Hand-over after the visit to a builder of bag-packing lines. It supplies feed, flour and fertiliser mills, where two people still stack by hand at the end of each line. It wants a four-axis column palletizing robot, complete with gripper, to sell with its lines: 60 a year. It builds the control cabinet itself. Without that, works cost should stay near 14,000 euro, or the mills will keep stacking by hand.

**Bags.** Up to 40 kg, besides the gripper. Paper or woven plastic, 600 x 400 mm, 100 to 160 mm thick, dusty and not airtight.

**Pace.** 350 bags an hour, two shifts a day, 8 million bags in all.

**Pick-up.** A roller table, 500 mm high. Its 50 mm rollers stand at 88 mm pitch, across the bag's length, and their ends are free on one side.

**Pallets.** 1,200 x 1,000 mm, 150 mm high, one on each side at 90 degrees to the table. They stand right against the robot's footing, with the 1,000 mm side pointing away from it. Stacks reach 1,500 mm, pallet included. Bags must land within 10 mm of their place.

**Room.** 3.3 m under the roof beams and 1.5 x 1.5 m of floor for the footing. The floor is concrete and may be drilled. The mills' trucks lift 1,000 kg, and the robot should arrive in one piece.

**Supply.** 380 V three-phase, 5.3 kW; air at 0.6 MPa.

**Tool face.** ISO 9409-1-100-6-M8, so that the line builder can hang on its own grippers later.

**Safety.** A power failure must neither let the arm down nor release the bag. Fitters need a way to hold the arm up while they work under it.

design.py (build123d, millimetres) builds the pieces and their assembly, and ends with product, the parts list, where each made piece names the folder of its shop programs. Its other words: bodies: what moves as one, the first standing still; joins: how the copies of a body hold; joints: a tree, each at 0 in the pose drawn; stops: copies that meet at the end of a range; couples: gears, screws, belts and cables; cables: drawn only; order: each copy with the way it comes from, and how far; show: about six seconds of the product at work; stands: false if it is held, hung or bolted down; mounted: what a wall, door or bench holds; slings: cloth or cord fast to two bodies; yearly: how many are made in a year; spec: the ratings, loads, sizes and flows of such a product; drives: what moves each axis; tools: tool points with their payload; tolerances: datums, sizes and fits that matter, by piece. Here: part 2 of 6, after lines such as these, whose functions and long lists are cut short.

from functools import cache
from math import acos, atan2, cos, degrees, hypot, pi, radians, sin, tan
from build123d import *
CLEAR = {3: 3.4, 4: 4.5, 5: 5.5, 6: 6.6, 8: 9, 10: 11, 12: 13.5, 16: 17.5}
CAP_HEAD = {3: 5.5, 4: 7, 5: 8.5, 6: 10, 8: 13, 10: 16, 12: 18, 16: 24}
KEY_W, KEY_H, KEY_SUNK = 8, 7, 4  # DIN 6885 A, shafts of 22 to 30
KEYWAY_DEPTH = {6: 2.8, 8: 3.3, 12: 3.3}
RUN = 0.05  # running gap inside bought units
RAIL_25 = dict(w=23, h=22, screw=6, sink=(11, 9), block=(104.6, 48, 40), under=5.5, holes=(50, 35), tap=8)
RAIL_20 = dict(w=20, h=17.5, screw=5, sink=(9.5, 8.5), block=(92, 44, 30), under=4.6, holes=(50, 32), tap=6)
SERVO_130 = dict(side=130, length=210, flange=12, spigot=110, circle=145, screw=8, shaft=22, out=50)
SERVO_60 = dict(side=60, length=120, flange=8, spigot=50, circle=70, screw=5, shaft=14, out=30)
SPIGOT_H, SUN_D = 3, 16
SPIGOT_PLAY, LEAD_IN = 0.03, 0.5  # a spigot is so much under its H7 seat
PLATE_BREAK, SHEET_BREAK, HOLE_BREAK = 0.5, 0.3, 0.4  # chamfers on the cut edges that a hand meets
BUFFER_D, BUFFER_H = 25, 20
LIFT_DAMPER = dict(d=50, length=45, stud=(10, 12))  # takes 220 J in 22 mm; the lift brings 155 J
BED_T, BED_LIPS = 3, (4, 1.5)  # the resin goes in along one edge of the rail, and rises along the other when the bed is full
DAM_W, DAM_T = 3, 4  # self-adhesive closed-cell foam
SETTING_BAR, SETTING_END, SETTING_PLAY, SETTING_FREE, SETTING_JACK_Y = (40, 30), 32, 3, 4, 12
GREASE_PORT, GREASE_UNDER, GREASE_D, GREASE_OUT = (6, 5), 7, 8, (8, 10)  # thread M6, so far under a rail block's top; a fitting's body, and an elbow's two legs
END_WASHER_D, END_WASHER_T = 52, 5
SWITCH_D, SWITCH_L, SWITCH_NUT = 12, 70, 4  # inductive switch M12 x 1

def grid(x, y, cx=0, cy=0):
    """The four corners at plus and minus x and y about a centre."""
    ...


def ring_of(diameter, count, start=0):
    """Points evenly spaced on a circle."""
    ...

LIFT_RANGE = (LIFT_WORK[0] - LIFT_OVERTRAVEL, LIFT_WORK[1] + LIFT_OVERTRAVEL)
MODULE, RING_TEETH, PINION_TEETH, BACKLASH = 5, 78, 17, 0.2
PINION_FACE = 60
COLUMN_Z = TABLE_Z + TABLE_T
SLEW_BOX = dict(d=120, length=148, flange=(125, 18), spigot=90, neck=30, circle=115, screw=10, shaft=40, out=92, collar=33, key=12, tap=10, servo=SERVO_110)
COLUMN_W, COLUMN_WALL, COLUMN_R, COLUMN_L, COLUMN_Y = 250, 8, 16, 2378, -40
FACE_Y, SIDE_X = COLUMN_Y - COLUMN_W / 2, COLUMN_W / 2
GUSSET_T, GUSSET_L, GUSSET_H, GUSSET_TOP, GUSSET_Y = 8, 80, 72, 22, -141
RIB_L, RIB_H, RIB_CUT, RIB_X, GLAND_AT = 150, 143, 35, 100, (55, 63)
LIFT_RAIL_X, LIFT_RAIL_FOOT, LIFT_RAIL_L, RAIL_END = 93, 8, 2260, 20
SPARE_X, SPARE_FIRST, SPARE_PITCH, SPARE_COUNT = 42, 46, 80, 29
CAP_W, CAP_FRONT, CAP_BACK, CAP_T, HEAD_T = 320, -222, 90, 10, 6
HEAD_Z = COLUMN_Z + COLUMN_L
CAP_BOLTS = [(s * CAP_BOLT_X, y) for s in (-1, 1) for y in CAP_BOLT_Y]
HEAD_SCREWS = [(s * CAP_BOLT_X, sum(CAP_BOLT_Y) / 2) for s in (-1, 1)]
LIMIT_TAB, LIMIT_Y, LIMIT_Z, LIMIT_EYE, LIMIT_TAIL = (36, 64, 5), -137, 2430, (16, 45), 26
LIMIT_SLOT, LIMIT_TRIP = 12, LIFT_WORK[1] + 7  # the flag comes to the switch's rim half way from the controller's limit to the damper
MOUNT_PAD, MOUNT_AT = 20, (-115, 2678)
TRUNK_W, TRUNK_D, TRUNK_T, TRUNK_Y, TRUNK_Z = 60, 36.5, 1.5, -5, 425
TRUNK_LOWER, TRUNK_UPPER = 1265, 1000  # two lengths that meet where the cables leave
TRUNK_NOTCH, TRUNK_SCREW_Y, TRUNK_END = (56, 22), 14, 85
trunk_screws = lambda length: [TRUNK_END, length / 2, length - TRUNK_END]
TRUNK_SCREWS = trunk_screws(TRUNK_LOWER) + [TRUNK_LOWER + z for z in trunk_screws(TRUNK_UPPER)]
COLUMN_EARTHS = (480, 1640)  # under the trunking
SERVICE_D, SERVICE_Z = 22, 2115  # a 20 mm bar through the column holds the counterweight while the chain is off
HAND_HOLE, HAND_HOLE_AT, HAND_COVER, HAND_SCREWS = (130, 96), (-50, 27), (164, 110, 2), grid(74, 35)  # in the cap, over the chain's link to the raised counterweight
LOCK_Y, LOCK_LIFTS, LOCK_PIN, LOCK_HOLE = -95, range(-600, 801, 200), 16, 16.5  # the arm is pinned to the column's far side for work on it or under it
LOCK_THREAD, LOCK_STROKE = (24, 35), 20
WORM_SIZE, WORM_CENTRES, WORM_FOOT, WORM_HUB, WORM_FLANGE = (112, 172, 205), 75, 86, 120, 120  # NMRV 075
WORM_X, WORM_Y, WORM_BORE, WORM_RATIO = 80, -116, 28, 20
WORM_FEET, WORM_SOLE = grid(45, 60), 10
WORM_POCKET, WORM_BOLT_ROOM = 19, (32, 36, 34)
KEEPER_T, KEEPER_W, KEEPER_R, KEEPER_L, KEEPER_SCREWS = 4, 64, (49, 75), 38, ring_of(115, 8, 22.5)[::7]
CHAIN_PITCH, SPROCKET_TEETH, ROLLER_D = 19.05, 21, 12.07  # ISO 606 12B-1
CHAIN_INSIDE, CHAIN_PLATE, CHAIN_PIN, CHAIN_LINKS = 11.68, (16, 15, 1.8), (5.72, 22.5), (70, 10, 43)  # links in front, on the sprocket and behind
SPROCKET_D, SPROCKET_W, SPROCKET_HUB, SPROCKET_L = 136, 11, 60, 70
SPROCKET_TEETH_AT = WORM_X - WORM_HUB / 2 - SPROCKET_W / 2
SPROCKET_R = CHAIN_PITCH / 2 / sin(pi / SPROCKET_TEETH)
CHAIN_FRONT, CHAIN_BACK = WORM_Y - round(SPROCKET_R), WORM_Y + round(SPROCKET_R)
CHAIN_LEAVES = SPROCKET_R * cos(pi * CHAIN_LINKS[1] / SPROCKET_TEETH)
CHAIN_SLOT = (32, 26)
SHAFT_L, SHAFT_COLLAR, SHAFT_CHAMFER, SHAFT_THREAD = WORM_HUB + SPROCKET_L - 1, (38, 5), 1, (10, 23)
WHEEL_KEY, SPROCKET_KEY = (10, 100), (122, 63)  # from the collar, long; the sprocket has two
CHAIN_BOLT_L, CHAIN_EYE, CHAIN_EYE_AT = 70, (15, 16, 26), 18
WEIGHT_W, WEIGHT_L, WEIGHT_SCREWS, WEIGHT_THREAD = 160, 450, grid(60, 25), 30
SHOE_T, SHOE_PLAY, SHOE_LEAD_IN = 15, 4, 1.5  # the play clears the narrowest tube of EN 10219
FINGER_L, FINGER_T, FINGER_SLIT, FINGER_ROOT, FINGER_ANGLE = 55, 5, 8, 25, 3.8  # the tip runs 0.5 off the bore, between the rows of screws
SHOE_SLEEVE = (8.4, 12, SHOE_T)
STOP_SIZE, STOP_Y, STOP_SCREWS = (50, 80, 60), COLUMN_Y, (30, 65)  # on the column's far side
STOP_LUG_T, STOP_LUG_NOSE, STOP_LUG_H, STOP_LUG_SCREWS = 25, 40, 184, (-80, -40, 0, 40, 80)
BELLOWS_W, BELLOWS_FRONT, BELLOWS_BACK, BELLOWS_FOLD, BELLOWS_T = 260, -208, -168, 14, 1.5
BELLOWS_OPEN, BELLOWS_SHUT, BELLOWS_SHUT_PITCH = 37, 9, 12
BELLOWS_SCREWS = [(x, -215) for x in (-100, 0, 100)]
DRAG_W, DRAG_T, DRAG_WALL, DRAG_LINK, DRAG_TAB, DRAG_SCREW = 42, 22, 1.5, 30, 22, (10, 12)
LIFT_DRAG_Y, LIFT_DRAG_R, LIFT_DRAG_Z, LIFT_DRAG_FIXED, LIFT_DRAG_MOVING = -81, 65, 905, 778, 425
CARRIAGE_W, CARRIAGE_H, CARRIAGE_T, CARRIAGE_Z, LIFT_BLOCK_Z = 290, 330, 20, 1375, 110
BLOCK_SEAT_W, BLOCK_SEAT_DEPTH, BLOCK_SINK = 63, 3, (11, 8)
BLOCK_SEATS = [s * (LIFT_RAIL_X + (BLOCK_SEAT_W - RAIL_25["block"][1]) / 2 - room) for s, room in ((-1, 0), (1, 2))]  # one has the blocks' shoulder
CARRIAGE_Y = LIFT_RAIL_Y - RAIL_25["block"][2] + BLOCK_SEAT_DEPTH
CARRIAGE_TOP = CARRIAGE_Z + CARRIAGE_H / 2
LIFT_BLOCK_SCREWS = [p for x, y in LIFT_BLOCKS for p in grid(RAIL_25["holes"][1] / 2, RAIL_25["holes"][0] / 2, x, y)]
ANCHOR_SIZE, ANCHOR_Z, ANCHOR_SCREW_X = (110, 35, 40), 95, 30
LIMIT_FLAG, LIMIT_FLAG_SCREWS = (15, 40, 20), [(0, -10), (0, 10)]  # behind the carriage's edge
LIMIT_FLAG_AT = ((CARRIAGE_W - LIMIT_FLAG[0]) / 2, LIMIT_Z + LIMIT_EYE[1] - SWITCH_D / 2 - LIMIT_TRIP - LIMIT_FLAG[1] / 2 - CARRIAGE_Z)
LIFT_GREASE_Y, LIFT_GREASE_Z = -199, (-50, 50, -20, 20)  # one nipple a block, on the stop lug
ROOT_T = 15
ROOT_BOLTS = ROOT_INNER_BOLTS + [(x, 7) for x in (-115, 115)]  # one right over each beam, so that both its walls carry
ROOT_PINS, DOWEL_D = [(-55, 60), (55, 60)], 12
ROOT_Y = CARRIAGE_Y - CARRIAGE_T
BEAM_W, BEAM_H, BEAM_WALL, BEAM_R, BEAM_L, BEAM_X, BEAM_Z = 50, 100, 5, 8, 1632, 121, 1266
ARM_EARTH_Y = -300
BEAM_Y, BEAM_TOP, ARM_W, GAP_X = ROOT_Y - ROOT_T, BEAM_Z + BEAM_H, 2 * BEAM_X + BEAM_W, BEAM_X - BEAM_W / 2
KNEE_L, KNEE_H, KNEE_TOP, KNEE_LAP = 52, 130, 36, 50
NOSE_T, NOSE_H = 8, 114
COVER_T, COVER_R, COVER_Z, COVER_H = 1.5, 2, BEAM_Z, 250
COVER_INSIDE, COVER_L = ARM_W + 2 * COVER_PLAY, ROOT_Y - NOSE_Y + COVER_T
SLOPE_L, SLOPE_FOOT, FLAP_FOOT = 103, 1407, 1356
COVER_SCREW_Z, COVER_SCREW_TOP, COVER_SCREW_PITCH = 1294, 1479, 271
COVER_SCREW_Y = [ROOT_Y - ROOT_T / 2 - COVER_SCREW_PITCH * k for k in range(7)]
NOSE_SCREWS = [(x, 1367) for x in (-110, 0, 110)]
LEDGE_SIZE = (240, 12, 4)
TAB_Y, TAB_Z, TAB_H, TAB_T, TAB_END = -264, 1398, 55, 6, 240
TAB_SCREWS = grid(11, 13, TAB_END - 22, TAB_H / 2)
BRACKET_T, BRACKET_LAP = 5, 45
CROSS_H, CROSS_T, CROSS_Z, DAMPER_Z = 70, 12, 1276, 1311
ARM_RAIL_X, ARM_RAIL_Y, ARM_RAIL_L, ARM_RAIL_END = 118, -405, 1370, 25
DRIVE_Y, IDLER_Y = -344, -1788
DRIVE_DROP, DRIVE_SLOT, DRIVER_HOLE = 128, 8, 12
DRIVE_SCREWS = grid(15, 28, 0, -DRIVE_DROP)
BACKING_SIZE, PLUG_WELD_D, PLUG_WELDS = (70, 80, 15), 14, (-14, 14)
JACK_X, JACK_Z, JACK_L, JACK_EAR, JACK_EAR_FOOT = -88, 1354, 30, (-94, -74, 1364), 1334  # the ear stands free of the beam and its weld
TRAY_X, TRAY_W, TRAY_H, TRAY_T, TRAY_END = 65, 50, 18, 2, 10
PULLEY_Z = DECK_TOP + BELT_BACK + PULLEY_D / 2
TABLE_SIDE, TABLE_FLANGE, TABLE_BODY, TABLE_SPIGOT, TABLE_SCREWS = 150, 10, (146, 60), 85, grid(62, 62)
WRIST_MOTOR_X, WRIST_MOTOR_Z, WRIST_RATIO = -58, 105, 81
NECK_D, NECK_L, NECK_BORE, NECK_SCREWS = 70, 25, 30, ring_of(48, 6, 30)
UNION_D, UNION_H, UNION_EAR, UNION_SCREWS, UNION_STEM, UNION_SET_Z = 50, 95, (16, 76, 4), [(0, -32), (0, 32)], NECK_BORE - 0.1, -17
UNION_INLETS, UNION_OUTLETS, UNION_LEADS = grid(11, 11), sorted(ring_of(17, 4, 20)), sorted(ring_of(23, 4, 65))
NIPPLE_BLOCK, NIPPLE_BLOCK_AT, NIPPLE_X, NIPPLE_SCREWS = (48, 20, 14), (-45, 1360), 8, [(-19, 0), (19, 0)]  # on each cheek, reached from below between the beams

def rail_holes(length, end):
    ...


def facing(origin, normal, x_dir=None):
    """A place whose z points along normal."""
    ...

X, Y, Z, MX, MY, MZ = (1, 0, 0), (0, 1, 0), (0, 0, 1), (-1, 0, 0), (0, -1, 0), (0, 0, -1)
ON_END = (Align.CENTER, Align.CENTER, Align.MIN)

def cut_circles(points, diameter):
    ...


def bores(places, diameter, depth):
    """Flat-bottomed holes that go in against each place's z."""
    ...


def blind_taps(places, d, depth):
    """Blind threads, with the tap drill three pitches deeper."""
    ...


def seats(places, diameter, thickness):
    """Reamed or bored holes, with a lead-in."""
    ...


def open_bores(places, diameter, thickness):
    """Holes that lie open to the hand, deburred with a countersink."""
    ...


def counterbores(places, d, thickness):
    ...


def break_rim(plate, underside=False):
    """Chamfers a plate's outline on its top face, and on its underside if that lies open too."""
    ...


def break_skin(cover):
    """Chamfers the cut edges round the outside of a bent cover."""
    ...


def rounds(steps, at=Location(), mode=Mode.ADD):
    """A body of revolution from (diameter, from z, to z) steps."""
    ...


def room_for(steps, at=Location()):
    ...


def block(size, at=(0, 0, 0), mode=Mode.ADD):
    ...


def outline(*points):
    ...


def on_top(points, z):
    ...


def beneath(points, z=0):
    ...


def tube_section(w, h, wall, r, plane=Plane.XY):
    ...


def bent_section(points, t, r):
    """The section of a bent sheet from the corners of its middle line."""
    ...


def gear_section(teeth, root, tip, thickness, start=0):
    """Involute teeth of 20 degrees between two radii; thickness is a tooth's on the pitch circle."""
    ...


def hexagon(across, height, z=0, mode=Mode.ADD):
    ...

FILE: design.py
def make_pinion():
    pitch = MODULE * PINION_TEETH / 2
    root = pitch - 1.25 * MODULE
    teeth = gear_section(PINION_TEETH, root, pitch + MODULE, pi * MODULE / 2 - BACKLASH)
    teeth = teeth.fillet_2d(0.55 * MODULE, [v for v in teeth.vertices() if hypot(v.X, v.Y) < root + 0.01])
    with BuildPart() as p:
        extrude(teeth, amount=PINION_FACE, dir=Z)
        rounds([(SLEW_BOX["shaft"], 0, PINION_FACE)], mode=Mode.SUBTRACT)
        chamfer([e for e in p.edges().filter_by(GeomType.CIRCLE) if abs(e.radius - SLEW_BOX["shaft"] / 2) < 0.01], LEAD_IN)
        keyway(SLEW_BOX["shaft"], SLEW_BOX["key"], 0, PINION_FACE)
    return p.part


def keyway(bore, width, z0, z1):
    """A hub's keyway toward +x, DIN 6885."""
    depth = bore / 2 + KEYWAY_DEPTH[width]
    block((depth, width, z1 - z0), (depth / 2, 0, z0), Mode.SUBTRACT)


def fitted_key(shaft, width, z0, z1):
    """The key that a bought shaft comes with."""
    block((2 * (KEYWAY_DEPTH[width] - 0.3), width, z1 - z0), (shaft / 2, 0, z0))


def make_end_washer():
    with BuildPart() as p:
        Cylinder(END_WASHER_D / 2, END_WASHER_T, align=ON_END)
        rounds([(CLEAR[10], 0, END_WASHER_T)], mode=Mode.SUBTRACT)
    return p.part


# ================================================================ servos and reducers: the mounting face is z = 0, the shaft points to -z
def rotor_steps(s):
    return [(s["shaft"], -s["out"], 0.8 * s["length"]), (0.55 * s["side"], 0.15 * s["length"], 0.6 * s["length"])]


def plug_end(s, plug):
    """Where a servo's elbow plug gives out its cable, and which way."""
    z, d, way = plug
    way = Vector(way).normalized()
    return Vector(s["side"] / 2 + d, 0, z) + way * 1.2 * d, way


def servo_case(s, plugs):
    side, length, holes = s["side"], s["length"], ring_of(s["circle"], 4, 45)
    with BuildPart() as p:
        with BuildSketch():
            RectangleRounded(side, side, side / 20)
        extrude(amount=0.84 * length)
        with Locations(*on_top(ring_of(s["circle"] + side / 4, 4, 45), s["flange"])):
            Cylinder(side / 8 + CAP_HEAD[s["screw"]] / 2 + 1, length, align=ON_END, mode=Mode.SUBTRACT)
        rounds([(0.86 * side, 0.84 * length, length), (s["spigot"] - SPIGOT_PLAY, -SPIGOT_H, 0)])
        fillet(p.edges().group_by(Axis.Z)[-1], side / 16)
        for z in (0.55 * length, 0.7 * length):  # seams of the end shield and the brake housing
            with BuildSketch(Plane.XY.offset(z)):
                Rectangle(side, side)
                Rectangle(side - 3, side - 3, mode=Mode.SUBTRACT)
            extrude(amount=2, mode=Mode.SUBTRACT)
        for z, d, way in plugs:
            rounds([(d, side / 3, side / 2 + 1.6 * d)], facing((0, 0, z), X))
            rounds([(0.8 * d, 0, 1.7 * d)], facing((side / 2 + d, 0, z), way))
            rounds([(0.55 * d, 1.2 * d, 1.7 * d)], facing((side / 2 + d, 0, z), way), Mode.SUBTRACT)
        bores(on_top(holes, s["flange"]), CLEAR[s["screw"]], s["flange"])
        room_for(rotor_steps(s))
    return p.part


def servo_rotor(s):
    with BuildPart() as p:
        rounds(rotor_steps(s))
        fitted_key(s["shaft"], 6, -s["out"] + 2, -10)
    return p.part


def hub_steps(s):
    """A reducer's input hub, from the servo's face."""
    return [(s["shaft"] + 14, -s["out"] - 5, -SPIGOT_H - 3)]


def servo_seat(s, at):
    bores([at], s["spigot"], SPIGOT_H + 1)
    bores([at], s["shaft"] + 8, SPIGOT_H + 4)
    bores([at * Pos(x, y) for x, y in ring_of(s["circle"], 4, 45)], s["screw"], 16)


def input_shaft(s, steps):
    with BuildPart() as p:
        rounds(hub_steps(s) + steps)
        rounds([(s["shaft"], -s["out"], 0)], mode=Mode.SUBTRACT)
        keyway(s["shaft"], 6, -s["out"], 0)
    return p.part


def carrier_steps(g):
    return [(g["shaft"] + 10, -g["collar"], 20), (0.7 * g["d"], 20, 44)]


def sun_steps(g):
    return [(SUN_D, 25 - g["length"], -g["servo"]["out"] - 5)]


def planetary_case(g):
    s, (side, t) = g["servo"], g["flange"]
    with BuildPart() as p:
        rounds([(g["d"], 0, g["length"] - 30), (g["spigot"] - SPIGOT_PLAY, -g["neck"], 0)])
        with BuildSketch(Plane.XY.offset(g["length"] - 30)):
            RectangleRounded(max(g["d"] + 3, s["side"]), max(g["d"] + 3, s["side"]), 6)
        extrude(amount=30)
        with BuildSketch():
            RectangleRounded(side, side, 6)
        extrude(amount=t)
        bores(beneath(ring_of(g["circle"], 4, 45)), g["screw"], t)
        servo_seat(s, Pos(0, 0, g["length"]))
        room_for(carrier_steps(g))
        room_for(hub_steps(s) + sun_steps(g), Pos(0, 0, g["length"]))
    return p.part


def planetary_output(g):
    with BuildPart() as p:
        rounds(carrier_steps(g) + [(g["shaft"], -g["out"], -g["collar"])])
        fitted_key(g["shaft"], g["key"], -g["out"] + 4, -g["collar"] - 4)
        bores(beneath([(0, 0)], -g["out"]), g["tap"], 24)
        rounds([(SUN_D + 1, 24.5, 44)], mode=Mode.SUBTRACT)
    return p.part


WORM_D, WORM_END = 28, 1 - WORM_FLANGE - WORM_SIZE[1] / 2
WORM_STEPS = [(WORM_D, WORM_END, -SERVO_130["out"] - 5)]
WHEEL_STEPS = [(45, -WORM_HUB / 2, WORM_HUB / 2), (120, -13, 13)]
WORM_INPUT = facing((0, WORM_FLANGE, WORM_CENTRES), Y, MZ)


def make_worm_case():
    """About the output's middle; the output lies along x, the worm along y."""
    w, length, h = WORM_SIZE
    with BuildPart() as p:
        block(WORM_SIZE, (0, 0, -WORM_FOOT))
        fillet(p.edges().filter_by(Axis.X), 6)
        for s in (-1, 1):
            side = Plane((s * w / 2, 0, 0), x_dir=(0, s, 0), z_dir=(s, 0, 0))
            with BuildSketch(side):  # pockets between the rim, the ribs and the bearing boss
                with Locations((0, WORM_SOLE - WORM_FOOT)):
                    RectangleRounded(length - 22, h - 27, 4, align=(Align.CENTER, Align.MIN))
                Circle(66, mode=Mode.SUBTRACT)
                with Locations((0, 62)):
                    Rectangle(length, 7, mode=Mode.SUBTRACT)
                with PolarLocations(85, 2, 200, 280):
                    Rectangle(50, 7, mode=Mode.SUBTRACT)
            extrude(amount=-WORM_POCKET, mode=Mode.SUBTRACT)
            rounds([(95, 0, 3)], side.location)
            bores([side.location * Pos(0, 0, 3)], 72, 5)
            bores([side.location * Pos(x, y) for x, y in ring_of(115, 8, 22.5)], 8, 14)
        front = facing((0, -length / 2, 0), MY, X)
        with BuildSketch(Plane(front)):  # the channel under the worm's end cap
            with Locations((0, h / 2 - WORM_FOOT)):
                RectangleRounded(w - 42, h - 20, 6)
            cut_circles([(0, WORM_CENTRES)], 78)
        extrude(amount=-9, mode=Mode.SUBTRACT)
        for x in (-20, 0, 20):  # cooling fins
            block((4, 6, 70), (x, -length / 2 + 6, -WORM_FOOT + 10))
        rounds([(30, -9, -5), (20, -5, -1)], front * Pos(0, 16))  # oil plug
        bores([front * Pos(0, 16, -1)], 8, 4)
        for x, y in grid((w - WORM_BOLT_ROOM[0]) / 2, (length - 22 - WORM_BOLT_ROOM[1]) / 2):  # room for a spanner on the feet's bolts
            block(WORM_BOLT_ROOM, (x, y, WORM_SOLE - WORM_FOOT), Mode.SUBTRACT)
        bores([front * Pos(0, WORM_CENTRES)], 62, 4)
        bores([front * Pos(x, y + h / 2 - WORM_FOOT) for x, y in grid(45, 60)], 11, 10)
        rounds([(84, length / 2 - WORM_FLANGE - 2, -18)], WORM_INPUT)
        with BuildSketch(Plane(WORM_INPUT)):
            RectangleRounded(SERVO_130["side"], SERVO_130["side"], 6)
        extrude(amount=-18)
        servo_seat(SERVO_130, WORM_INPUT)
        bores(beneath(WORM_FEET, -WORM_FOOT), CLEAR[10], WORM_SOLE)
        room_for(WHEEL_STEPS, facing((0, 0, 0), X))
        room_for(hub_steps(SERVO_130) + WORM_STEPS, WORM_INPUT)
    return p.part


def make_worm_seal():
    with BuildPart() as p:
        Cylinder(31, 3, align=ON_END)
        bores([Pos(0, 0, 3)], 36, 1)
        rounds([(WORM_D + 2 * RUN, 0, 3)], mode=Mode.SUBTRACT)
    return p.part


def make_worm():
    """Its end, with a centre hole, shows through the seal."""
    shaft = input_shaft(SERVO_130, WORM_STEPS)
    with BuildPart() as p:
        add(shaft)
        bores(beneath([(0, 0)], WORM_END), 6, 3)
    return p.part


def make_worm_wheel():
    with BuildPart() as p:
        rounds(WHEEL_STEPS)
        rounds([(WORM_BORE, -WORM_HUB / 2, WORM_HUB / 2)], mode=Mode.SUBTRACT)
        keyway(WORM_BORE, KEY_W, -WORM_HUB / 2, WORM_HUB / 2)
    return p.part


NECK_STEPS = [(NECK_D - SPIGOT_PLAY, -NECK_L, 5), (126, 5, 38), (96, 38, 52), (NECK_BORE + 10, 52, TABLE_BODY[1])]
WRIST_PINION = [(18, 40 - WRIST_MOTOR_Z, -SERVO_60["out"] - 5)]
WRIST_INPUT = Pos(WRIST_MOTOR_X, 0, WRIST_MOTOR_Z)
UNION_SET = facing((-NECK_D / 2, 0, UNION_SET_Z), MX)
UNION_ROTOR = [(UNION_STEM, -NECK_L - TABLE_BODY[1], UNION_H - 15), (UNION_STEM + 8, 10, 20)]


def make_wrist_case():
    with BuildPart() as p:
        with BuildSketch():
            RectangleRounded(TABLE_SIDE, TABLE_SIDE, 6)
        extrude(amount=TABLE_FLANGE)
        rounds([(TABLE_BODY[0], 0, TABLE_BODY[1]), (TABLE_SPIGOT - SPIGOT_PLAY, -SPIGOT_H, 0)])
        with BuildSketch():
            with Locations((WRIST_MOTOR_X, 0)):
                RectangleRounded(62, 62, 4)
        extrude(amount=WRIST_MOTOR_Z)
        bores(on_top(TABLE_SCREWS, TABLE_FLANGE), CLEAR[8], TABLE_FLANGE)
        bores(on_top(UNION_SCREWS, TABLE_BODY[1]), 4, 7)
        servo_seat(SERVO_60, WRIST_INPUT)
        room_for(NECK_STEPS)
        room_for(hub_steps(SERVO_60) + WRIST_PINION, WRIST_INPUT)
    return p.part


def make_wrist_output():
    with BuildPart() as p:
        rounds(NECK_STEPS)
        chamfer(p.edges().sort_by(Axis.Z)[0], LEAD_IN)
        rounds([(NECK_BORE, -NECK_L, TABLE_BODY[1])], mode=Mode.SUBTRACT)
        bores(beneath(NECK_SCREWS, -NECK_L), 6, 14)
        bores([UNION_SET], 4, NECK_D / 2)
    return p.part


def make_union_stator():
    """Stands on the wrist reducer, z = 0; four air ways and the reed switches' slip rings, so that nothing is twisted."""
    with BuildPart() as p:
        rounds([(UNION_D, 0, UNION_H)])
        block(UNION_EAR)
        for x, y in UNION_INLETS:
            rounds([(11, UNION_H, UNION_H + 10)], Pos(x, y))
        bores(on_top(UNION_SCREWS, UNION_EAR[2]), CLEAR[4], UNION_EAR[2])
        bores(beneath([(0, 0)]), NECK_BORE + 12, 1)
        room_for(UNION_ROTOR)
    return p.part


def make_union_rotor():
    with BuildPart() as p:
        rounds(UNION_ROTOR)
        chamfer(p.edges().sort_by(Axis.Z)[0], LEAD_IN)
    return p.part


# ================================================================ profile rails: along x, standing on z = 0
def rail_section(r, gap=0.0):
    w, h = r["w"] / 2 + gap, r["h"]
    side = [(w, 0), (w, 0.22 * h + gap), (w - 3, 0.36 * h + gap), (w - 3, 0.54 * h - gap), (w, 0.68 * h - gap), (w, 0.9 * h + gap), (w - 2, h + gap)]
    return Face(Wire.make_polygon([(0, y, z) for y, z in side] + [(0, -y, z) for y, z in side[::-1]]))


def rail(r, length, end):
    section, holes = rail_section(r), on_top([(x, 0) for x in rail_holes(length, end)], r["h"])
    with BuildPart() as p:
        extrude(section, amount=length, dir=X)
        bores(holes, r["screw"] + 1, r["h"])
        bores(holes, *r["sink"])
    return p.part


def bed_plan(r, length, end):
    """The resin's room inside its dam, whose eyes keep it from the screws; it is poured in at +y."""
    pour, vent = BED_LIPS
    with BuildSketch() as s:
        with Locations((length / 2, (pour - vent) / 2)):
            Rectangle(length - 2 * DAM_W, r["w"] + pour + vent)
        with Locations(*[(x, 0) for x in rail_holes(length, end)]):
            Circle(CLEAR[r["screw"]] / 2 + DAM_W, mode=Mode.SUBTRACT)
            Rectangle(DAM_W, r["w"], align=(Align.CENTER, Align.MAX), mode=Mode.SUBTRACT)
    return s.sketch


def rail_dam(r, length, end):
    """Stuck on the bare tube, z = 0; it stays there, and the rail squeezes its eyes and ends."""
    (pour, vent), room = BED_LIPS, bed_plan(r, length, end)
    with BuildPart() as p:
        with BuildSketch():
            with Locations((length / 2, (pour - vent) / 2)):
                Rectangle(length, r["w"] + pour + vent + 2 * DAM_W)
            add(room, mode=Mode.SUBTRACT)
            cut_circles([(x, 0) for x in rail_holes(length, end)], CLEAR[r["screw"]])
        extrude(amount=DAM_T)
    return p.part


def make_lift_rail_dam():
    return rail_dam(RAIL_25, LIFT_RAIL_L, RAIL_END)


def make_arm_rail_dam():
    return rail_dam(RAIL_20, ARM_RAIL_L, ARM_RAIL_END)


def rail_bed(r, length, end):
    """On the tube, z = 0. The rail itself is its mould, and stays between its two lips."""
    room = bed_plan(r, length, end)
    with BuildPart() as p:
        extrude(room, amount=DAM_T)
        block((length, r["w"], DAM_T), (length / 2, 0, BED_T), Mode.SUBTRACT)
    return p.part


# The setting bars are tools, and no pieces of the robot. The weldment lies on trestles with the rails' face up. Both waxed rails are clamped in a row of bars, one every 320 mm,
# which gives them one gauge and one plane within 0.02. Each bar stands on two jack screws and is drawn down by two M8, into the column's spare holes or a strap under the beams.
# The row is levelled to 0.02 in 1000 and lined up on a straightedge; the rails' screws are entered, the beds are poured, and the screws are tightened before the bars come off.
def setting_grooves(r, rail_x):
    """A groove's inner flank, which the rail's head bears on, its outer one and its depth."""
    return rail_x - r["w"] / 2, rail_x + r["w"] / 2 + SETTING_PLAY, r["h"] - SETTING_FREE


def setting_bar(r, rail_x, jack_x):
    """Upside down. A set screw from each end bears under a rail's head, and drives it against the groove's floor and inner flank."""
    (w, t), half, (inner, outer, depth) = SETTING_BAR, rail_x + SETTING_END, setting_grooves(r, rail_x)
    with BuildPart() as p:
        block((2 * half, w, t))
        for s in (-1, 1):
            block((outer - inner, w, depth), (s * (inner + outer) / 2, 0, t - depth), Mode.SUBTRACT)
            bores([facing((s * half, 0, t - depth + round(0.45 * r["h"])), (s, 0, 0))], 5, half - outer)
            bores([Pos(s * jack_x, SETTING_JACK_Y, t)], 6, t)
            bores([Pos(s * SPARE_X, 0, t)], CLEAR[10], t)
    return p.part


def make_lift_setting_bar():
    return setting_bar(RAIL_25, LIFT_RAIL_X, 62)


def make_arm_setting_bar():
    return setting_bar(RAIL_20, ARM_RAIL_X, 138)


def grease_port(r):
    return facing((r["block"][0] / 2, 0, r["block"][2] - GREASE_UNDER), X)


def rail_block(r, nipple=False):
    """With a nipple, or a port for a grease line, at its +x end."""
    (length, w, h), section = r["block"], rail_section(r, 0.03)
    with BuildPart() as p:
        block((length - 24, w, h - r["under"]), (0, 0, r["under"]))
        block((length, w - 2, h - r["under"] - 1.5), (0, 0, r["under"]))  # end caps and wipers
        extrude(section, amount=length, both=True, mode=Mode.SUBTRACT)
        if nipple:
            rounds([(8, 0, 4), (4, 4, 6), (6.5, 6, 10)], grease_port(r))
        else:
            bores([grease_port(r)], GREASE_PORT[0], GREASE_PORT[1] + 2)
        bores(on_top(grid(r["holes"][0] / 2, r["holes"][1] / 2), h), r["screw"], r["tap"])
    return p.part


def make_grease_elbow():
    """Its swivelling outlet points along x."""
    (thread, deep), (stem, leg) = GREASE_PORT, GREASE_OUT
    with BuildPart() as p:
        rounds([(thread, -deep, 0), (GREASE_D, 0, stem + GREASE_D / 2)])
        rounds([(GREASE_D - 1, 0, leg)], facing((0, 0, stem), X))
    return p.part


def make_grease_union():
    (thread, deep), (_, leg) = GREASE_PORT, GREASE_OUT
    with BuildPart() as p:
        rounds([(thread, -deep, 0), (GREASE_D, 0, leg)])
        hexagon(GREASE_D + 1, 4)
    return p.part


def nipple_head(at=Location()):
    """DIN 71412 A."""
    rounds([(4, 0, 6), (6.5, 6, 10)], at)


def make_grease_nipple():
    thread, deep = GREASE_PORT
    with BuildPart() as p:
        rounds([(thread, -deep, 0)])
        hexagon(7, 3)
        nipple_head()
    return p.part


NIPPLE_PORTS = [(s * NIPPLE_X, NIPPLE_BLOCK[1] / 2 + 6, NIPPLE_BLOCK[2] / 2) for s in (-1, 1)]


def make_nipple_block():
    """Lies on z = 0; each nipple feeds the push-in port at +y above it."""
    t = NIPPLE_BLOCK[2]
    with BuildPart() as p:
        block(NIPPLE_BLOCK)
        for x, y, z in NIPPLE_PORTS:
            nipple_head(Pos(x, 0, t))
            rounds([(GREASE_D, 0, y)], facing((x, 0, z), Y))
        bores(on_top(NIPPLE_SCREWS, t), CLEAR[4], t)
    return p.part


# ================================================================ column
SPARE_Z = [SPARE_FIRST + SPARE_PITCH * k for k in range(SPARE_COUNT)]
LIFT_DRAG_TOP = LIFT_DRAG_Z + LIFT_DRAG_FIXED
STOP_ENDS = [(CARRIAGE_Z + end + s * (STOP_LUG_NOSE / 2 + LIFT_DAMPER["length"]), s) for end, s in zip(LIFT_RANGE, (-1, 1))]
STOP_DAMPER = Pos(0, 0, CARRIAGE_W / 2 + STOP_LUG_T / 2 - SIDE_X) * facing((0, 0, 0), MY)


def make_column():
    section = tube_section(COLUMN_W, COLUMN_W, COLUMN_WALL, COLUMN_R)
    front = lambda x, z: facing((x, -COLUMN_W / 2, z), MY)
    side = lambda y, z: facing((SIDE_X, y - COLUMN_Y, z - COLUMN_Z), X)
    with BuildPart() as p:
        extrude(section, amount=COLUMN_L)
        bores([front(s * LIFT_RAIL_X, LIFT_RAIL_FOOT + z) for s in (-1, 1) for z in rail_holes(LIFT_RAIL_L, RAIL_END)], 6, COLUMN_WALL)
        open_bores([front(s * SPARE_X, z) for s in (-1, 1) for z in SPARE_Z], 8, COLUMN_WALL)
        bores([side(TRUNK_SCREW_Y, TRUNK_Z + z) for z in TRUNK_SCREWS], 4, COLUMN_WALL)
        bores([side(TRUNK_SCREW_Y, z) for z in COLUMN_EARTHS], 5, COLUMN_WALL)
        bores([side(LIFT_DRAG_Y + s * DRAG_SCREW[0], LIFT_DRAG_TOP + DRAG_SCREW[1]) for s in (-1, 1)], 4, COLUMN_WALL)
        bores([facing((-SIDE_X, STOP_Y - COLUMN_Y, z + s * dz - COLUMN_Z), MX) for z, s in STOP_ENDS for dz in STOP_SCREWS], 10, COLUMN_WALL)
        open_bores([facing((0, s * COLUMN_W / 2, SERVICE_Z - COLUMN_Z), (0, s, 0)) for s in (-1, 1)], SERVICE_D, COLUMN_WALL)
        open_bores([facing((-SIDE_X, LOCK_Y - COLUMN_Y, CARRIAGE_Z + lift - COLUMN_Z), MX) for lift in LOCK_LIFTS], LOCK_HOLE, COLUMN_WALL)
    return p.part


def make_foot_gusset():
    with BuildPart() as p:
        with BuildSketch():
            outline((10, 0), (GUSSET_L, 0), (GUSSET_L, 6), (GUSSET_TOP, GUSSET_H), (0, GUSSET_H), (0, 10))
        extrude(amount=GUSSET_T)
    return p.part


def make_motor_rib():
    with BuildPart() as p:
        with BuildSketch():
            outline((10, 0), (RIB_L, 0), (RIB_L, RIB_H - RIB_CUT), (RIB_L - RIB_CUT, RIB_H), (0, RIB_H), (0, 10))
            cut_circles([GLAND_AT], 25)
        extrude(amount=GUSSET_T)
    return p.part


def make_gland():
    with BuildPart() as p:
        rounds([(25, -10, 0), (29, 6, 26)])
        hexagon(33, 6)
        hexagon(30, 12, 10)
        rounds([(19, -10, 26)], mode=Mode.SUBTRACT)
    return p.part


def cap_outline():
    with Locations((0, (CAP_FRONT + CAP_BACK) / 2)):
        RectangleRounded(CAP_W, CAP_BACK - CAP_FRONT, 8)
    cut_circles(CAP_BOLTS, CLEAR[10])


def make_column_head():
    with BuildPart() as p:
        with BuildSketch():
            cap_outline()
            with Locations((0, COLUMN_Y)):
                RectangleRounded(COLUMN_W - 2 * COLUMN_WALL, COLUMN_W - 2 * COLUMN_WALL, COLUMN_R - COLUMN_WALL, mode=Mode.SUBTRACT)
            with Locations((0, CHAIN_FRONT)):
                RectangleRounded(*CHAIN_SLOT, 5, mode=Mode.SUBTRACT)
            cut_circles(BELLOWS_SCREWS, 4)
            cut_circles(HEAD_SCREWS, CLEAR[10])
        extrude(amount=HEAD_T)
        break_rim(p, underside=True)
    return p.part


CAP_SCREWS = [(x + WORM_X, y + WORM_Y) for x, y in WORM_FEET]


def make_cap_plate():
    with BuildPart() as p:
        with BuildSketch():
            cap_outline()
            with Locations((0, CHAIN_FRONT), (0, CHAIN_BACK)):
                RectangleRounded(*CHAIN_SLOT, 5, mode=Mode.SUBTRACT)
            cut_circles(CAP_SCREWS + HEAD_SCREWS, 10)
            with Locations(HAND_HOLE_AT):
                RectangleRounded(*HAND_HOLE, 20, mode=Mode.SUBTRACT)
                cut_circles(HAND_SCREWS, 5)
        extrude(amount=CAP_T)
        break_rim(p, underside=True)
    return p.part

def make_hand_cover():
    with BuildPart() as p:
        with BuildSketch():
            RectangleRounded(*HAND_COVER[:2], 8)
            cut_circles(HAND_SCREWS, CLEAR[5])
        extrude(amount=HAND_COVER[2])
    return p.part


def make_limit_tab():
    with BuildPart() as p:
        with BuildSketch():
            outline((0, 0), (12, 0), (LIMIT_TAB[0], LIMIT_TAB[1] / 2), LIMIT_TAB[:2], (0, LIMIT_TAB[1]))
            with Locations(LIMIT_EYE):
                SlotCenterToCenter(LIMIT_SLOT, SWITCH_D + 0.5, rotation=90, mode=Mode.SUBTRACT)
        extrude(amount=LIMIT_TAB[2])
    return p.part


def make_cable_mount():
    with BuildPart() as p:
        block((MOUNT_PAD, MOUNT_PAD, 2))
        block((MOUNT_PAD / 2, MOUNT_PAD / 2, 4))
    return p.part


def make_switch():
    with BuildPart() as p:
        Cylinder(SWITCH_D / 2, SWITCH_L, align=ON_END)
    return p.part


def make_switch_nut():
    with BuildPart() as p:
        hexagon(17, SWITCH_NUT)
        rounds([(SWITCH_D, 0, SWITCH_NUT)], mode=Mode.SUBTRACT)
    return p.part


def channel(w, h, t, r, length):
    """A bent U: its floor on z = 0, its legs up, from y = 0 to -length."""
    x = (w - t) / 2
    section = Plane.XZ * bent_section([(-x, h), (-x, t / 2), (x, t / 2), (x, h)], t, r)
    with BuildPart() as p:
        extrude(section, amount=length, dir=MY)
    return p.part


def trunking(length):
    blank = channel(TRUNK_W, TRUNK_D, TRUNK_T, COVER_R, length)
    with BuildPart() as p:
        add(blank)
        bores(on_top([(TRUNK_SCREW_Y - TRUNK_Y, -z) for z in trunk_screws(length)], TRUNK_T), CLEAR[4], TRUNK_T)
    return p.part


def make_lower_trunking():
    return trunking(TRUNK_LOWER)


def make_upper_trunking():
    blank, (length, depth) = trunking(TRUNK_UPPER), TRUNK_NOTCH
    with BuildPart() as p:
        add(blank)
        block((10, length, depth), (-TRUNK_W / 2, -length / 2, TRUNK_D - depth), Mode.SUBTRACT)
    return p.part


def spacer(d, length):
    """A hexagon spacer with a stud below and a thread above."""
    with BuildPart() as p:
        hexagon(2 * d, length)
        rounds([(d, -1.5 * d, 0)])
        bores([Pos(0, 0, length)], d, min(2.5 * d, length - 2))
    return p.part


def drag_chain(r, fixed, moving, inside):
    """A U about the origin, open toward +y; the fixed strand lies at -x. Its links are drawn as one piece"""
    def band(t):
        with BuildSketch() as s:
            Circle(r + t / 2)
            Circle(r - t / 2, mode=Mode.SUBTRACT)
            Rectangle(4 * r, 2 * r, align=(Align.CENTER, Align.MIN), mode=Mode.SUBTRACT)
            for x, length in ((-r, fixed), (r, moving)):
                with Locations((x, 0)):
                    Rectangle(t, length, align=(Align.CENTER, Align.MIN))
        return s.sketch

    def along(s):
        turn = min(max(s - fixed, 0), pi * r)
        return Rot(0, 0, degrees(turn / r)) * Pos(-r, fixed + turn - s)

    outer, inner = band(DRAG_T), band(DRAG_T - 2 * DRAG_WALL)
    links = [along(DRAG_LINK * k) for k in range(1, int((fixed + moving + pi * r) / DRAG_LINK))]
    wall = (DRAG_T - DRAG_WALL) / 2
    with BuildPart() as p:
        extrude(outer, amount=DRAG_W / 2, both=True)
        extrude(inner, amount=DRAG_W / 2 - DRAG_WALL, both=True, mode=Mode.SUBTRACT)
        with Locations(*links):  # windows between the crossbars
            Box(DRAG_T + 6, 0.45 * DRAG_LINK, DRAG_W - 10, mode=Mode.SUBTRACT)
        with Locations(*(link * Pos(DRAG_T / 2 - 2, 0) for link in links)):  # knuckles of the side plates
            Box(8, 3, DRAG_W, mode=Mode.SUBTRACT)
        for x, y in ((-r - wall, fixed), (r - wall if inside else r + wall, moving)):  # end brackets
            block((DRAG_WALL, DRAG_TAB, DRAG_W), (x, y + DRAG_TAB / 2, -DRAG_W / 2))
            bores([facing((x + DRAG_WALL / 2, y + DRAG_SCREW[1], s * DRAG_SCREW[0]), X) for s in (-1, 1)], CLEAR[4], DRAG_WALL)
    return p.part


def make_bellows():
    """From the carriage's top to the column's head; the lowest folds lie closed."""
    height, x, t = HEAD_Z - CARRIAGE_TOP, BELLOWS_W / 2, BELLOWS_T

    def fold(z, inset):
        a, f = x - inset, BELLOWS_FRONT + inset
        half = [(a, BELLOWS_BACK), (a, f + 8), (a - 8, f)]
        inner = [(a - t, BELLOWS_BACK), (a - t, f + 8 + t / 2), (a - 8 - t / 2, f + t)]
        corners = half + [(-u, v) for u, v in half[::-1]] + [(-u, v) for u, v in inner] + inner[::-1]
        return Face(Wire.make_polygon([(u, v, z) for u, v in corners]))

    shut = BELLOWS_SHUT * BELLOWS_SHUT_PITCH
    heights = [t + BELLOWS_SHUT_PITCH / 2 * k for k in range(2 * BELLOWS_SHUT)]
    heights += [t + shut + (height - 2 * t - shut) * k / (2 * BELLOWS_OPEN) for k in range(2 * BELLOWS_OPEN + 1)]
    folds = [fold(z, 0 if k % 2 else BELLOWS_FOLD) for k, z in enumerate(heights)]
    front, inner = BELLOWS_SCREWS[0][1] - 6, BELLOWS_FOLD + 3
    with BuildPart() as p:
        loft(folds, ruled=True)
        for z in (0, height - t):  # end frames
            with BuildSketch(Plane.XY.offset(z)):
                outline((x, front), (x, BELLOWS_BACK), (x - inner, BELLOWS_BACK), (x - inner, BELLOWS_FRONT + inner + 6), (x - inner - 8, BELLOWS_FRONT + inner - 1),
                        (inner + 8 - x, BELLOWS_FRONT + inner - 1), (inner - x, BELLOWS_FRONT + inner + 6), (inner - x, BELLOWS_BACK), (-x, BELLOWS_BACK), (-x, front))
                cut_circles(BELLOWS_SCREWS, CLEAR[4])
            extrude(amount=t)
    return p.part


# ================================================================ lift drive
SHAFT_KEYS = [(1, WHEEL_KEY), (1, SPROCKET_KEY), (-1, SPROCKET_KEY)]


def key_seat(side, start, length):
    return facing((side * (WORM_BORE / 2 - KEY_SUNK), 0, start + length / 2), (side, 0, 0), Z)


def make_lift_shaft():
    """The collar's inner face is z = 0."""
    with BuildPart() as p:
        rounds([(SHAFT_COLLAR[0], -SHAFT_COLLAR[1], 0), (WORM_BORE - SPIGOT_PLAY, 0, SHAFT_L)])
        ends = p.edges().filter_by(GeomType.CIRCLE).group_by(Axis.Z)
        chamfer(ends[0] + ends[-1], SHAFT_CHAMFER)
        for side, (start, length) in SHAFT_KEYS:
            with BuildSketch(Plane(key_seat(side, start, length))):
                SlotOverall(length, KEY_W)
            extrude(amount=KEY_H, mode=Mode.SUBTRACT)
        blind_taps([Pos(0, 0, SHAFT_L)], *SHAFT_THREAD)
    return p.part


def key(length):
    with BuildPart() as p:
        with BuildSketch():
            SlotOverall(length, KEY_W)
        extrude(amount=KEY_H)
    return p.part


def make_sprocket():
    """Its hub bears on the worm wheel's at z = 0; its teeth stand over the column's middle."""
    with BuildPart() as p:
        with BuildSketch(Plane.XY.offset(SPROCKET_TEETH_AT)):
            Circle(SPROCKET_D / 2)
            with PolarLocations(SPROCKET_R, SPROCKET_TEETH):
                Circle(ROLLER_D / 2 + 0.1, mode=Mode.SUBTRACT)
                Polygon((-2.5, -5.5), (8, -9), (8, 9), (-2.5, 5.5), align=None, mode=Mode.SUBTRACT)
        extrude(amount=SPROCKET_W)
        rounds([(SPROCKET_HUB, 0, SPROCKET_L)])
        rounds([(WORM_BORE, 0, SPROCKET_L)], mode=Mode.SUBTRACT)
        with PolarLocations(0, 2):
            keyway(WORM_BORE, KEY_W, 0, SPROCKET_L)
    return p.part


def make_lift_chain():
    """About the sprocket's axis, with x up; each end is a connecting link whose last pin goes through a chain bolt. The links are drawn as one piece"""
    (front, over, back), (inner_h, outer_h, plate_t), r = CHAIN_LINKS, CHAIN_PLATE, round(SPROCKET_R)
    strand = lambda side, links: [Vector(CHAIN_LEAVES - CHAIN_PITCH * k, side * r) for k in range(1, links + 1)]
    wrap = [Vector(*point) for point in ring_of(2 * SPROCKET_R, SPROCKET_TEETH, -180 * over / SPROCKET_TEETH)[:over + 1]]
    pins = strand(-1, front)[::-1] + wrap + strand(1, back)
    links = [Pos((a + b) / 2) * Rot(0, 0, degrees(atan2(b.Y - a.Y, b.X - a.X))) for a, b in zip(pins, pins[1:])]
    with BuildPart() as p:
        with Locations(*pins):
            Cylinder(CHAIN_PIN[0] / 2, CHAIN_PIN[1])
        with Locations(*pins[1:-1]):
            Cylinder(ROLLER_D / 2, CHAIN_INSIDE)
        for z, h, plates in ((CHAIN_INSIDE / 2, inner_h, links[1::2]), (CHAIN_INSIDE / 2 + plate_t, outer_h, links[::2])):
            with BuildSketch(Plane.XY.offset(z), Plane.XY.offset(-z - plate_t)):
                with Locations(*plates):
                    SlotCenterToCenter(CHAIN_PITCH, h)
            extrude(amount=plate_t)
    return p.part


def make_chain_keeper():
    """About the sprocket's axis, on the worm box's side, z = 0; its lip is 3 mm over the chain, so that a slack chain cannot jump a tooth."""
    t, (inner, lip) = KEEPER_T, KEEPER_R
    section = Plane.XZ * bent_section([(inner - 8, t / 2), (lip + t / 2, t / 2), (lip + t / 2, KEEPER_L)], t, t)
    with BuildPart() as p:
        extrude(section, amount=KEEPER_W / 2, both=True)
        rounds([(2 * inner, 0, t)], mode=Mode.SUBTRACT)
        bores(on_top(KEEPER_SCREWS, t), CLEAR[8], t)
    return p.part


def make_chain_bolt():
    with BuildPart() as p:
        rounds([(12, -CHAIN_BOLT_L, 0)])
        block(CHAIN_EYE)
        fillet(p.edges().filter_by(Axis.X).group_by(Axis.Z)[-1], 7)
        bores([facing((CHAIN_EYE[0] / 2, 0, CHAIN_EYE_AT), X)], 5.8, CHAIN_EYE[0])
    return p.part


def make_counterweight():
    with BuildPart() as p:
        block((WEIGHT_W, WEIGHT_W, WEIGHT_L))
        blind_taps(on_top(WEIGHT_SCREWS, WEIGHT_L) + beneath(WEIGHT_SCREWS), 8, 18)
        blind_taps([Pos(0, 0, WEIGHT_L)], 12, WEIGHT_THREAD)
    return p.part


def make_weight_shoe():
    """Two spring fingers on each side run on the column's raw bore; where the tube is narrow they give, by 8 N a mm."""
    edge, slit = COLUMN_W / 2 - COLUMN_WALL - SHOE_PLAY, -FINGER_T - FINGER_SLIT / 2
    with BuildSketch() as side:
        Rectangle(edge, edge, align=(Align.MIN, Align.MIN))
        fillet(side.vertices().sort_by_distance((edge, edge))[0], 16)
        with Locations(Pos(FINGER_ROOT, edge) * Rot(0, 0, FINGER_ANGLE)):
            Rectangle(FINGER_L, FINGER_T, align=(Align.MIN, Align.MAX))
            corner = (FINGER_L + FINGER_SLIT / 2, slit)
            SlotCenterPoint((corner[0] / 2 + FINGER_SLIT / 4, slit), corner, FINGER_SLIT, mode=Mode.SUBTRACT)
            SlotCenterPoint((corner[0], 0), corner, FINGER_SLIT, mode=Mode.SUBTRACT)
        fillet(side.vertices().sort_by(Axis.Y)[-1], 2)
        cut_circles([(0, edge + 15)], 40)  # clear of the tube's seam and the stop blocks' screws
        split(bisect_by=Plane((0, 0, 0), z_dir=(-1, 1, 0)))
        mirror(about=Plane.YZ)
    with BuildPart() as p:
        with BuildSketch():
            with Locations((0, COLUMN_Y - CHAIN_BACK)), PolarLocations(0, 4):
                add(side.sketch)
        extrude(amount=SHOE_T)
        chamfer(p.edges().group_by(Axis.Z)[-1], SHOE_LEAD_IN)
        bores([Pos(0, 0, SHOE_T)], 44, SHOE_T)
        bores(on_top(WEIGHT_SCREWS, SHOE_T), SHOE_SLEEVE[1] + 0.2, SHOE_T)
    return p.part


def make_stop_block():
    """Lies on z = 0, along y."""
    w, length, t = STOP_SIZE
    with BuildPart() as p:
        block((w, length, t), (0, length / 2, 0))
        counterbores(on_top([(0, y) for y in STOP_SCREWS], t), 10, t)
        blind_taps([STOP_DAMPER], 10, LIFT_DAMPER["stud"][1] + 3)
    return p.part


LOCK_AT = (LOCK_Y - ROOT_Y, 0)
LUG_NIPPLES = [(LIFT_GREASE_Y - ROOT_Y, z) for z in LIFT_GREASE_Z]


def make_stop_lug():
    """From the carriage's front face back along the column, to between the two dampers."""
    tip, root, nose = STOP_Y + LIFT_DAMPER["d"] / 2 - ROOT_Y, STOP_LUG_H / 2, STOP_LUG_NOSE / 2
    with BuildPart() as p:
        with BuildSketch() as s:
            side = [(0, root), (CARRIAGE_T + 10, root), (tip - LIFT_DAMPER["d"] - 15, nose), (tip, nose)]
            outline(*side, *[(x, -y) for x, y in side[::-1]])
            fillet([v for v in s.vertices() if 1 < v.X < tip - 1], 10)
            cut_circles([(CARRIAGE_T / 2, y) for y in STOP_LUG_SCREWS], CLEAR[8])
            cut_circles([LOCK_AT], LOCK_THREAD[0])
            cut_circles(LUG_NIPPLES, GREASE_PORT[0])
        extrude(amount=STOP_LUG_T)
    return p.part


LOCK_COLLAR, LOCK_STEM, LOCK_BARREL = (19, 5, 10), 10, 25


def make_arm_lock():
    """An indexing plunger's body; its hexagon seats on the stop lug, z = 0. Its spring, and the notch that keeps the pin drawn back, are not drawn"""
    (thread, deep), (collar, low, high) = LOCK_THREAD, LOCK_COLLAR
    with BuildPart() as p:
        rounds([(thread, -deep, 0), (22, 0, LOCK_BARREL)])
        hexagon(27, 12)
        rounds([(LOCK_PIN + 2 * RUN, -deep, 0), (collar + 2 * RUN, low - LOCK_STROKE, high), (LOCK_STEM + 2 * RUN, high, LOCK_BARREL)], mode=Mode.SUBTRACT)
    return p.part


def make_arm_lock_pin():
    """Drawn back, as it is while the robot works."""
    knob = LOCK_BARREL + LOCK_STROKE + 1
    with BuildPart() as p:
        rounds([(LOCK_PIN, -LOCK_THREAD[1], LOCK_COLLAR[1]), LOCK_COLLAR, (LOCK_STEM, LOCK_COLLAR[2], knob), (22, knob, knob + 12), (40, knob + 12, knob + 24)])
        ends = p.edges().filter_by(GeomType.CIRCLE).group_by(Axis.Z)
        chamfer(ends[0], 1.5)
        fillet(p.edges().filter_by(GeomType.CIRCLE).group_by(Axis.Z)[-1], 5)
    return p.part


def make_buffer():
    with BuildPart() as p:
        Cylinder(BUFFER_D / 2, BUFFER_H, align=ON_END)
        fillet(p.edges().sort_by(Axis.Z)[-1], 3)
        rounds([(6, -6, 0)])
    return p.part


def damper(g):
    """A hollow elastomer barrel on its stud."""
    r, h, (stud, deep) = g["d"] / 2, g["length"], g["stud"]
    with BuildPart() as p:
        with BuildSketch(Plane.XZ):
            with BuildLine():
                Polyline((0.8 * r, h), (0.4 * r, h), (0.4 * r, h / 5), (0, h / 5), (0, 0), (0.8 * r, 0))
                ThreePointArc((0.8 * r, 0), (r, h / 2), (0.8 * r, h))
            make_face()
        revolve(axis=Axis.Z)
        rounds([(stud, -deep, 0)])
    return p.part


# ================================================================ carriage and arm
ANCHOR_SCREWS = [(-ANCHOR_SCREW_X, ANCHOR_Z), (ANCHOR_SCREW_X, ANCHOR_Z)]
CARRIAGE_FLAG_SCREWS = [(LIMIT_FLAG_AT[0] + x, LIMIT_FLAG_AT[1] + y) for x, y in LIMIT_FLAG_SCREWS]


def make_carriage_plate():
    with BuildPart() as p:
        with BuildSketch():
            RectangleRounded(CARRIAGE_W, CARRIAGE_H, 5)
            cut_circles(ROOT_BOLTS, 12)
        extrude(amount=CARRIAGE_T)
        seats(on_top(ROOT_PINS, CARRIAGE_T), DOWEL_D, CARRIAGE_T)
        for x in BLOCK_SEATS:
            block((BLOCK_SEAT_W, CARRIAGE_H, BLOCK_SEAT_DEPTH), (x, 0, 0), Mode.SUBTRACT)
        bores(on_top(LIFT_BLOCK_SCREWS, CARRIAGE_T), CLEAR[6], CARRIAGE_T)
        bores(on_top(LIFT_BLOCK_SCREWS, CARRIAGE_T), *BLOCK_SINK)
        counterbores(on_top(ANCHOR_SCREWS, CARRIAGE_T), 10, CARRIAGE_T)
        counterbores(on_top(CARRIAGE_FLAG_SCREWS, CARRIAGE_T), 5, CARRIAGE_T)
        blind_taps([facing((x, CARRIAGE_H / 2, CARRIAGE_Y - y), Y) for x, y in BELLOWS_SCREWS], 4, 9)
        blind_taps([facing((-CARRIAGE_W / 2, y, CARRIAGE_T / 2), MX) for y in STOP_LUG_SCREWS], 8, 17)
    return p.part


def make_limit_flag():
    """Lies on z = 0, the face that bears on the carriage. It passes 4 mm from the limit switch, which stands 24 mm off the carriage and does not see it."""
    with BuildPart() as p:
        block(LIMIT_FLAG)
        blind_taps(beneath(LIMIT_FLAG_SCREWS), 5, 13)
    return p.part


def make_chain_anchor():
    """Lies on z = 0, the face that bears on the carriage."""
    length, t, h = ANCHOR_SIZE
    with BuildPart() as p:
        block((length, h, t))
        bores([facing((0, h / 2, CHAIN_FRONT - CARRIAGE_Y), Y)], 12.5, h)
        blind_taps(beneath([(x, 0) for x, _ in ANCHOR_SCREWS]), 10, 18)
    return p.part


def make_root_plate():
    """The cover's roof rests on its top edge."""
    low, high = BEAM_Z - CARRIAGE_Z, COVER_Z + COVER_H - COVER_T - CARRIAGE_Z
    with BuildPart() as p:
        with BuildSketch():
            with Locations((0, (low + high) / 2)):
                RectangleRounded(ARM_W, high - low, 4)
            cut_circles(ROOT_BOLTS, CLEAR[12])
        extrude(amount=ROOT_T)
        seats(on_top(ROOT_PINS, ROOT_T), DOWEL_D, ROOT_T)
        blind_taps([facing((s * ARM_W / 2, z - CARRIAGE_Z, ROOT_T / 2), (s, 0, 0)) for s in (-1, 1) for z in (COVER_SCREW_Z, COVER_SCREW_TOP)], 5, 9)
    return p.part


def beam(side):
    """From the middle of its root toward -y; side is the way that its outer wall looks."""
    section = tube_section(BEAM_W, BEAM_H, BEAM_WALL, BEAM_R, Plane.XZ)
    top = lambda x, y: Pos(x, y - BEAM_Y, BEAM_H / 2)
    wall = lambda s, y, z: facing((s * BEAM_W / 2, y - BEAM_Y, z - BEAM_Z - BEAM_H / 2), (s, 0, 0))
    with BuildPart() as p:
        extrude(section, amount=BEAM_L)
        bores([top(side * (ARM_RAIL_X - BEAM_X), ARM_RAIL_Y - y) for y in rail_holes(ARM_RAIL_L, ARM_RAIL_END)], 5, BEAM_WALL)
        bores([wall(side, y, COVER_SCREW_Z) for y in COVER_SCREW_Y[1:]], 5, BEAM_WALL)
        if side < 0:
            bores([wall(1, DRIVE_Y + y, PULLEY_Z + z) for y, z in DRIVE_SCREWS], CLEAR[10], BEAM_WALL)
            bores([wall(1, DRIVE_Y, PULLEY_Z - DRIVE_DROP + z) for z in PLUG_WELDS], PLUG_WELD_D, BEAM_WALL)
        else:
            bores([top(0, ARM_EARTH_Y)], 5, BEAM_WALL)
            bores([wall(s, DRIVE_Y + y, PULLEY_Z + z) for s in (-1, 1) for y, z in DRIVE_SCREWS], DRIVER_HOLE, BEAM_WALL)
    return p.part


def make_belt_beam():
    return beam(-1)


def make_tray_beam():
    return beam(1)


def make_backing_plate():
    """Inside the belt beam, for the threads of the drive plate's screws."""
    with BuildPart() as p:
        with BuildSketch():
            RectangleRounded(*BACKING_SIZE[:2], 4)
            cut_circles([(y, z + DRIVE_DROP) for y, z in DRIVE_SCREWS], 10)
        extrude(amount=BACKING_SIZE[2])
    return p.part


def make_arm_knee():
    with BuildPart() as p:
        with BuildSketch():
            outline((0, -KNEE_LAP), (KNEE_L, -KNEE_LAP), (KNEE_L, 8), (KNEE_TOP, KNEE_H), (0, KNEE_H))
        extrude(amount=GUSSET_T)
    return p.part


def cross_bar(jack):
    """Carries a damper, and on its top edge one end of the chain tray."""
    left, right, top = JACK_EAR
    ear = [(right, CROSS_H), (right, top - CROSS_Z), (left, top - CROSS_Z), (left, JACK_EAR_FOOT - CROSS_Z), (-GAP_X, JACK_EAR_FOOT - CROSS_Z - 2)]
    with BuildPart() as p:
        with BuildSketch():
            outline((-GAP_X, 0), (GAP_X, 0), (GAP_X, CROSS_H), *(ear if jack else [(-GAP_X, CROSS_H)]))
            cut_circles([(0, DAMPER_Z - CROSS_Z)] + [(JACK_X, JACK_Z - CROSS_Z)] * jack, 6)
        extrude(amount=CROSS_T)
        blind_taps([facing((TRAY_X, CROSS_H, CROSS_T / 2), Y)], 5, 9)
    return p.part


def make_inner_tie():
    return cross_bar(True)


def make_outer_tie():
    return cross_bar(False)


def make_nose_plate():
    with BuildPart() as p:
        with BuildSketch():
            RectangleRounded(ARM_W, NOSE_H, 3, align=(Align.CENTER, Align.MIN))
            cut_circles([(x, z - BEAM_Z) for x, z in NOSE_SCREWS], 5)
        extrude(amount=NOSE_T)
    return p.part


TAB_X = GAP_X


def make_bracket_tab():
    with BuildPart() as p:
        with BuildSketch():
            Rectangle(TAB_END - TAB_X, TAB_H, align=Align.MIN)
            cut_circles([(x - TAB_X, y) for x, y in TAB_SCREWS], CLEAR[5])
        extrude(amount=TAB_T)
    return p.part


BRACKET_X = SIDE_X + DRAG_T + 2 * LIFT_DRAG_R
BRACKET_END = LIFT_DRAG_Y + DRAG_W / 2 + 2 - TAB_Y


def make_drag_bracket():
    """An L behind the tab: its short leg lies on z = 0, and its long leg carries the drag chain's moving end."""
    t, x = BRACKET_T, BRACKET_X - TAB_END + BRACKET_LAP
    section = Plane.XZ * bent_section([(0, t / 2), (x + t / 2, t / 2), (x + t / 2, BRACKET_END)], t, t)
    drop = TAB_Z - LIFT_DRAG_Z - LIFT_DRAG_MOVING
    with BuildPart() as p:
        extrude(section.moved(Pos(0, drop)), amount=TAB_H + drop, dir=MY)
        block((3 * x, drop, BRACKET_END - DRAG_W - 3), (0, drop / 2, -1), Mode.SUBTRACT)
        bores(on_top([(u - TAB_END + BRACKET_LAP, -v) for u, v in TAB_SCREWS], t), 5, t)
        bores([facing((x + t, drop - DRAG_SCREW[1], LIFT_DRAG_Y - TAB_Y + s * DRAG_SCREW[0]), X) for s in (-1, 1)], 4, t)
    return p.part


COVER_TOP = COVER_Z + COVER_H
COVER_BEND = COVER_R + COVER_T
SLOPE_RISE = COVER_TOP - COVER_BEND - SLOPE_FOOT
SLOPE_ANGLE = degrees(atan2(SLOPE_L, SLOPE_RISE))


def bent_cover():
    """Upside down, as it is bent: its top lies on z = 0, its root at y = 0."""
    w = COVER_INSIDE + 2 * COVER_T
    blank = channel(w, COVER_H, COVER_T, COVER_R, COVER_L)
    screws = [(y, COVER_SCREW_Z) for y in COVER_SCREW_Y] + [(COVER_SCREW_Y[0], COVER_SCREW_TOP)]
    with BuildPart() as p:
        add(blank)
        with BuildSketch(Plane.YZ):
            outline((SLOPE_L - COVER_L, 0), (SLOPE_L - COVER_L, COVER_BEND), (-COVER_L, COVER_TOP - SLOPE_FOOT), (-COVER_L, 0))
        extrude(amount=w, both=True, mode=Mode.SUBTRACT)
        bores([facing((s * w / 2, y - ROOT_Y, COVER_TOP - z), (s, 0, 0)) for s in (-1, 1) for y, z in screws], CLEAR[5], COVER_T)
        notch = ROOT_Y - TAB_Y + TAB_T + 1  # for the tab and the cables behind it
        block((10, notch, TAB_H + 4), (-w / 2, -notch / 2, COVER_TOP - TAB_Z - TAB_H - 2), Mode.SUBTRACT)
    return p.part


def make_arm_cover():
    """Its cut edges are broken all round outside; the lower and front ones, by which it is lifted off, inside too."""
    blank = bent_cover()
    with BuildPart() as p:
        add(blank)
        break_skin(p)
        inside = p.edges().filter_by(lambda edge: abs(abs(edge.center().X) - COVER_INSIDE / 2) < 0.01)
        chamfer(inside.filter_by(Axis.Y).group_by(Axis.Z)[-1] + inside.filter_by(Axis.Z).group_by(Axis.Y)[0], SHEET_BREAK)
    return p.part


def bent_nose():
    """Its flap lies on z = 0 from its lower edge toward +x; it is welded between the cover's sides."""
    t, flap = COVER_T, SLOPE_FOOT - FLAP_FOOT
    slope = radians(SLOPE_ANGLE)
    knee = flap - t / 2 * tan(slope / 2)
    run = hypot(SLOPE_L, SLOPE_RISE)
    section = Plane.XZ * bent_section([(0, t / 2), (knee, t / 2), (knee + run * cos(slope), t / 2 + run * sin(slope))], t, COVER_R)
    with BuildPart() as p:
        extrude(section, amount=COVER_INSIDE / 2, both=True)
        bores(on_top([(z - FLAP_FOOT, x) for x, z in NOSE_SCREWS], t), CLEAR[5], t)
    return p.part


def make_cover_nose():
    blank = bent_nose()
    with BuildPart() as p:
        add(blank)
        break_skin(p)
    return p.part


def make_cover_ledge():
    """Inside the nose's flap; it rests on the nose plate while the cover's screws are out."""
    with BuildPart() as p:
        block(LEDGE_SIZE)
    return p.part
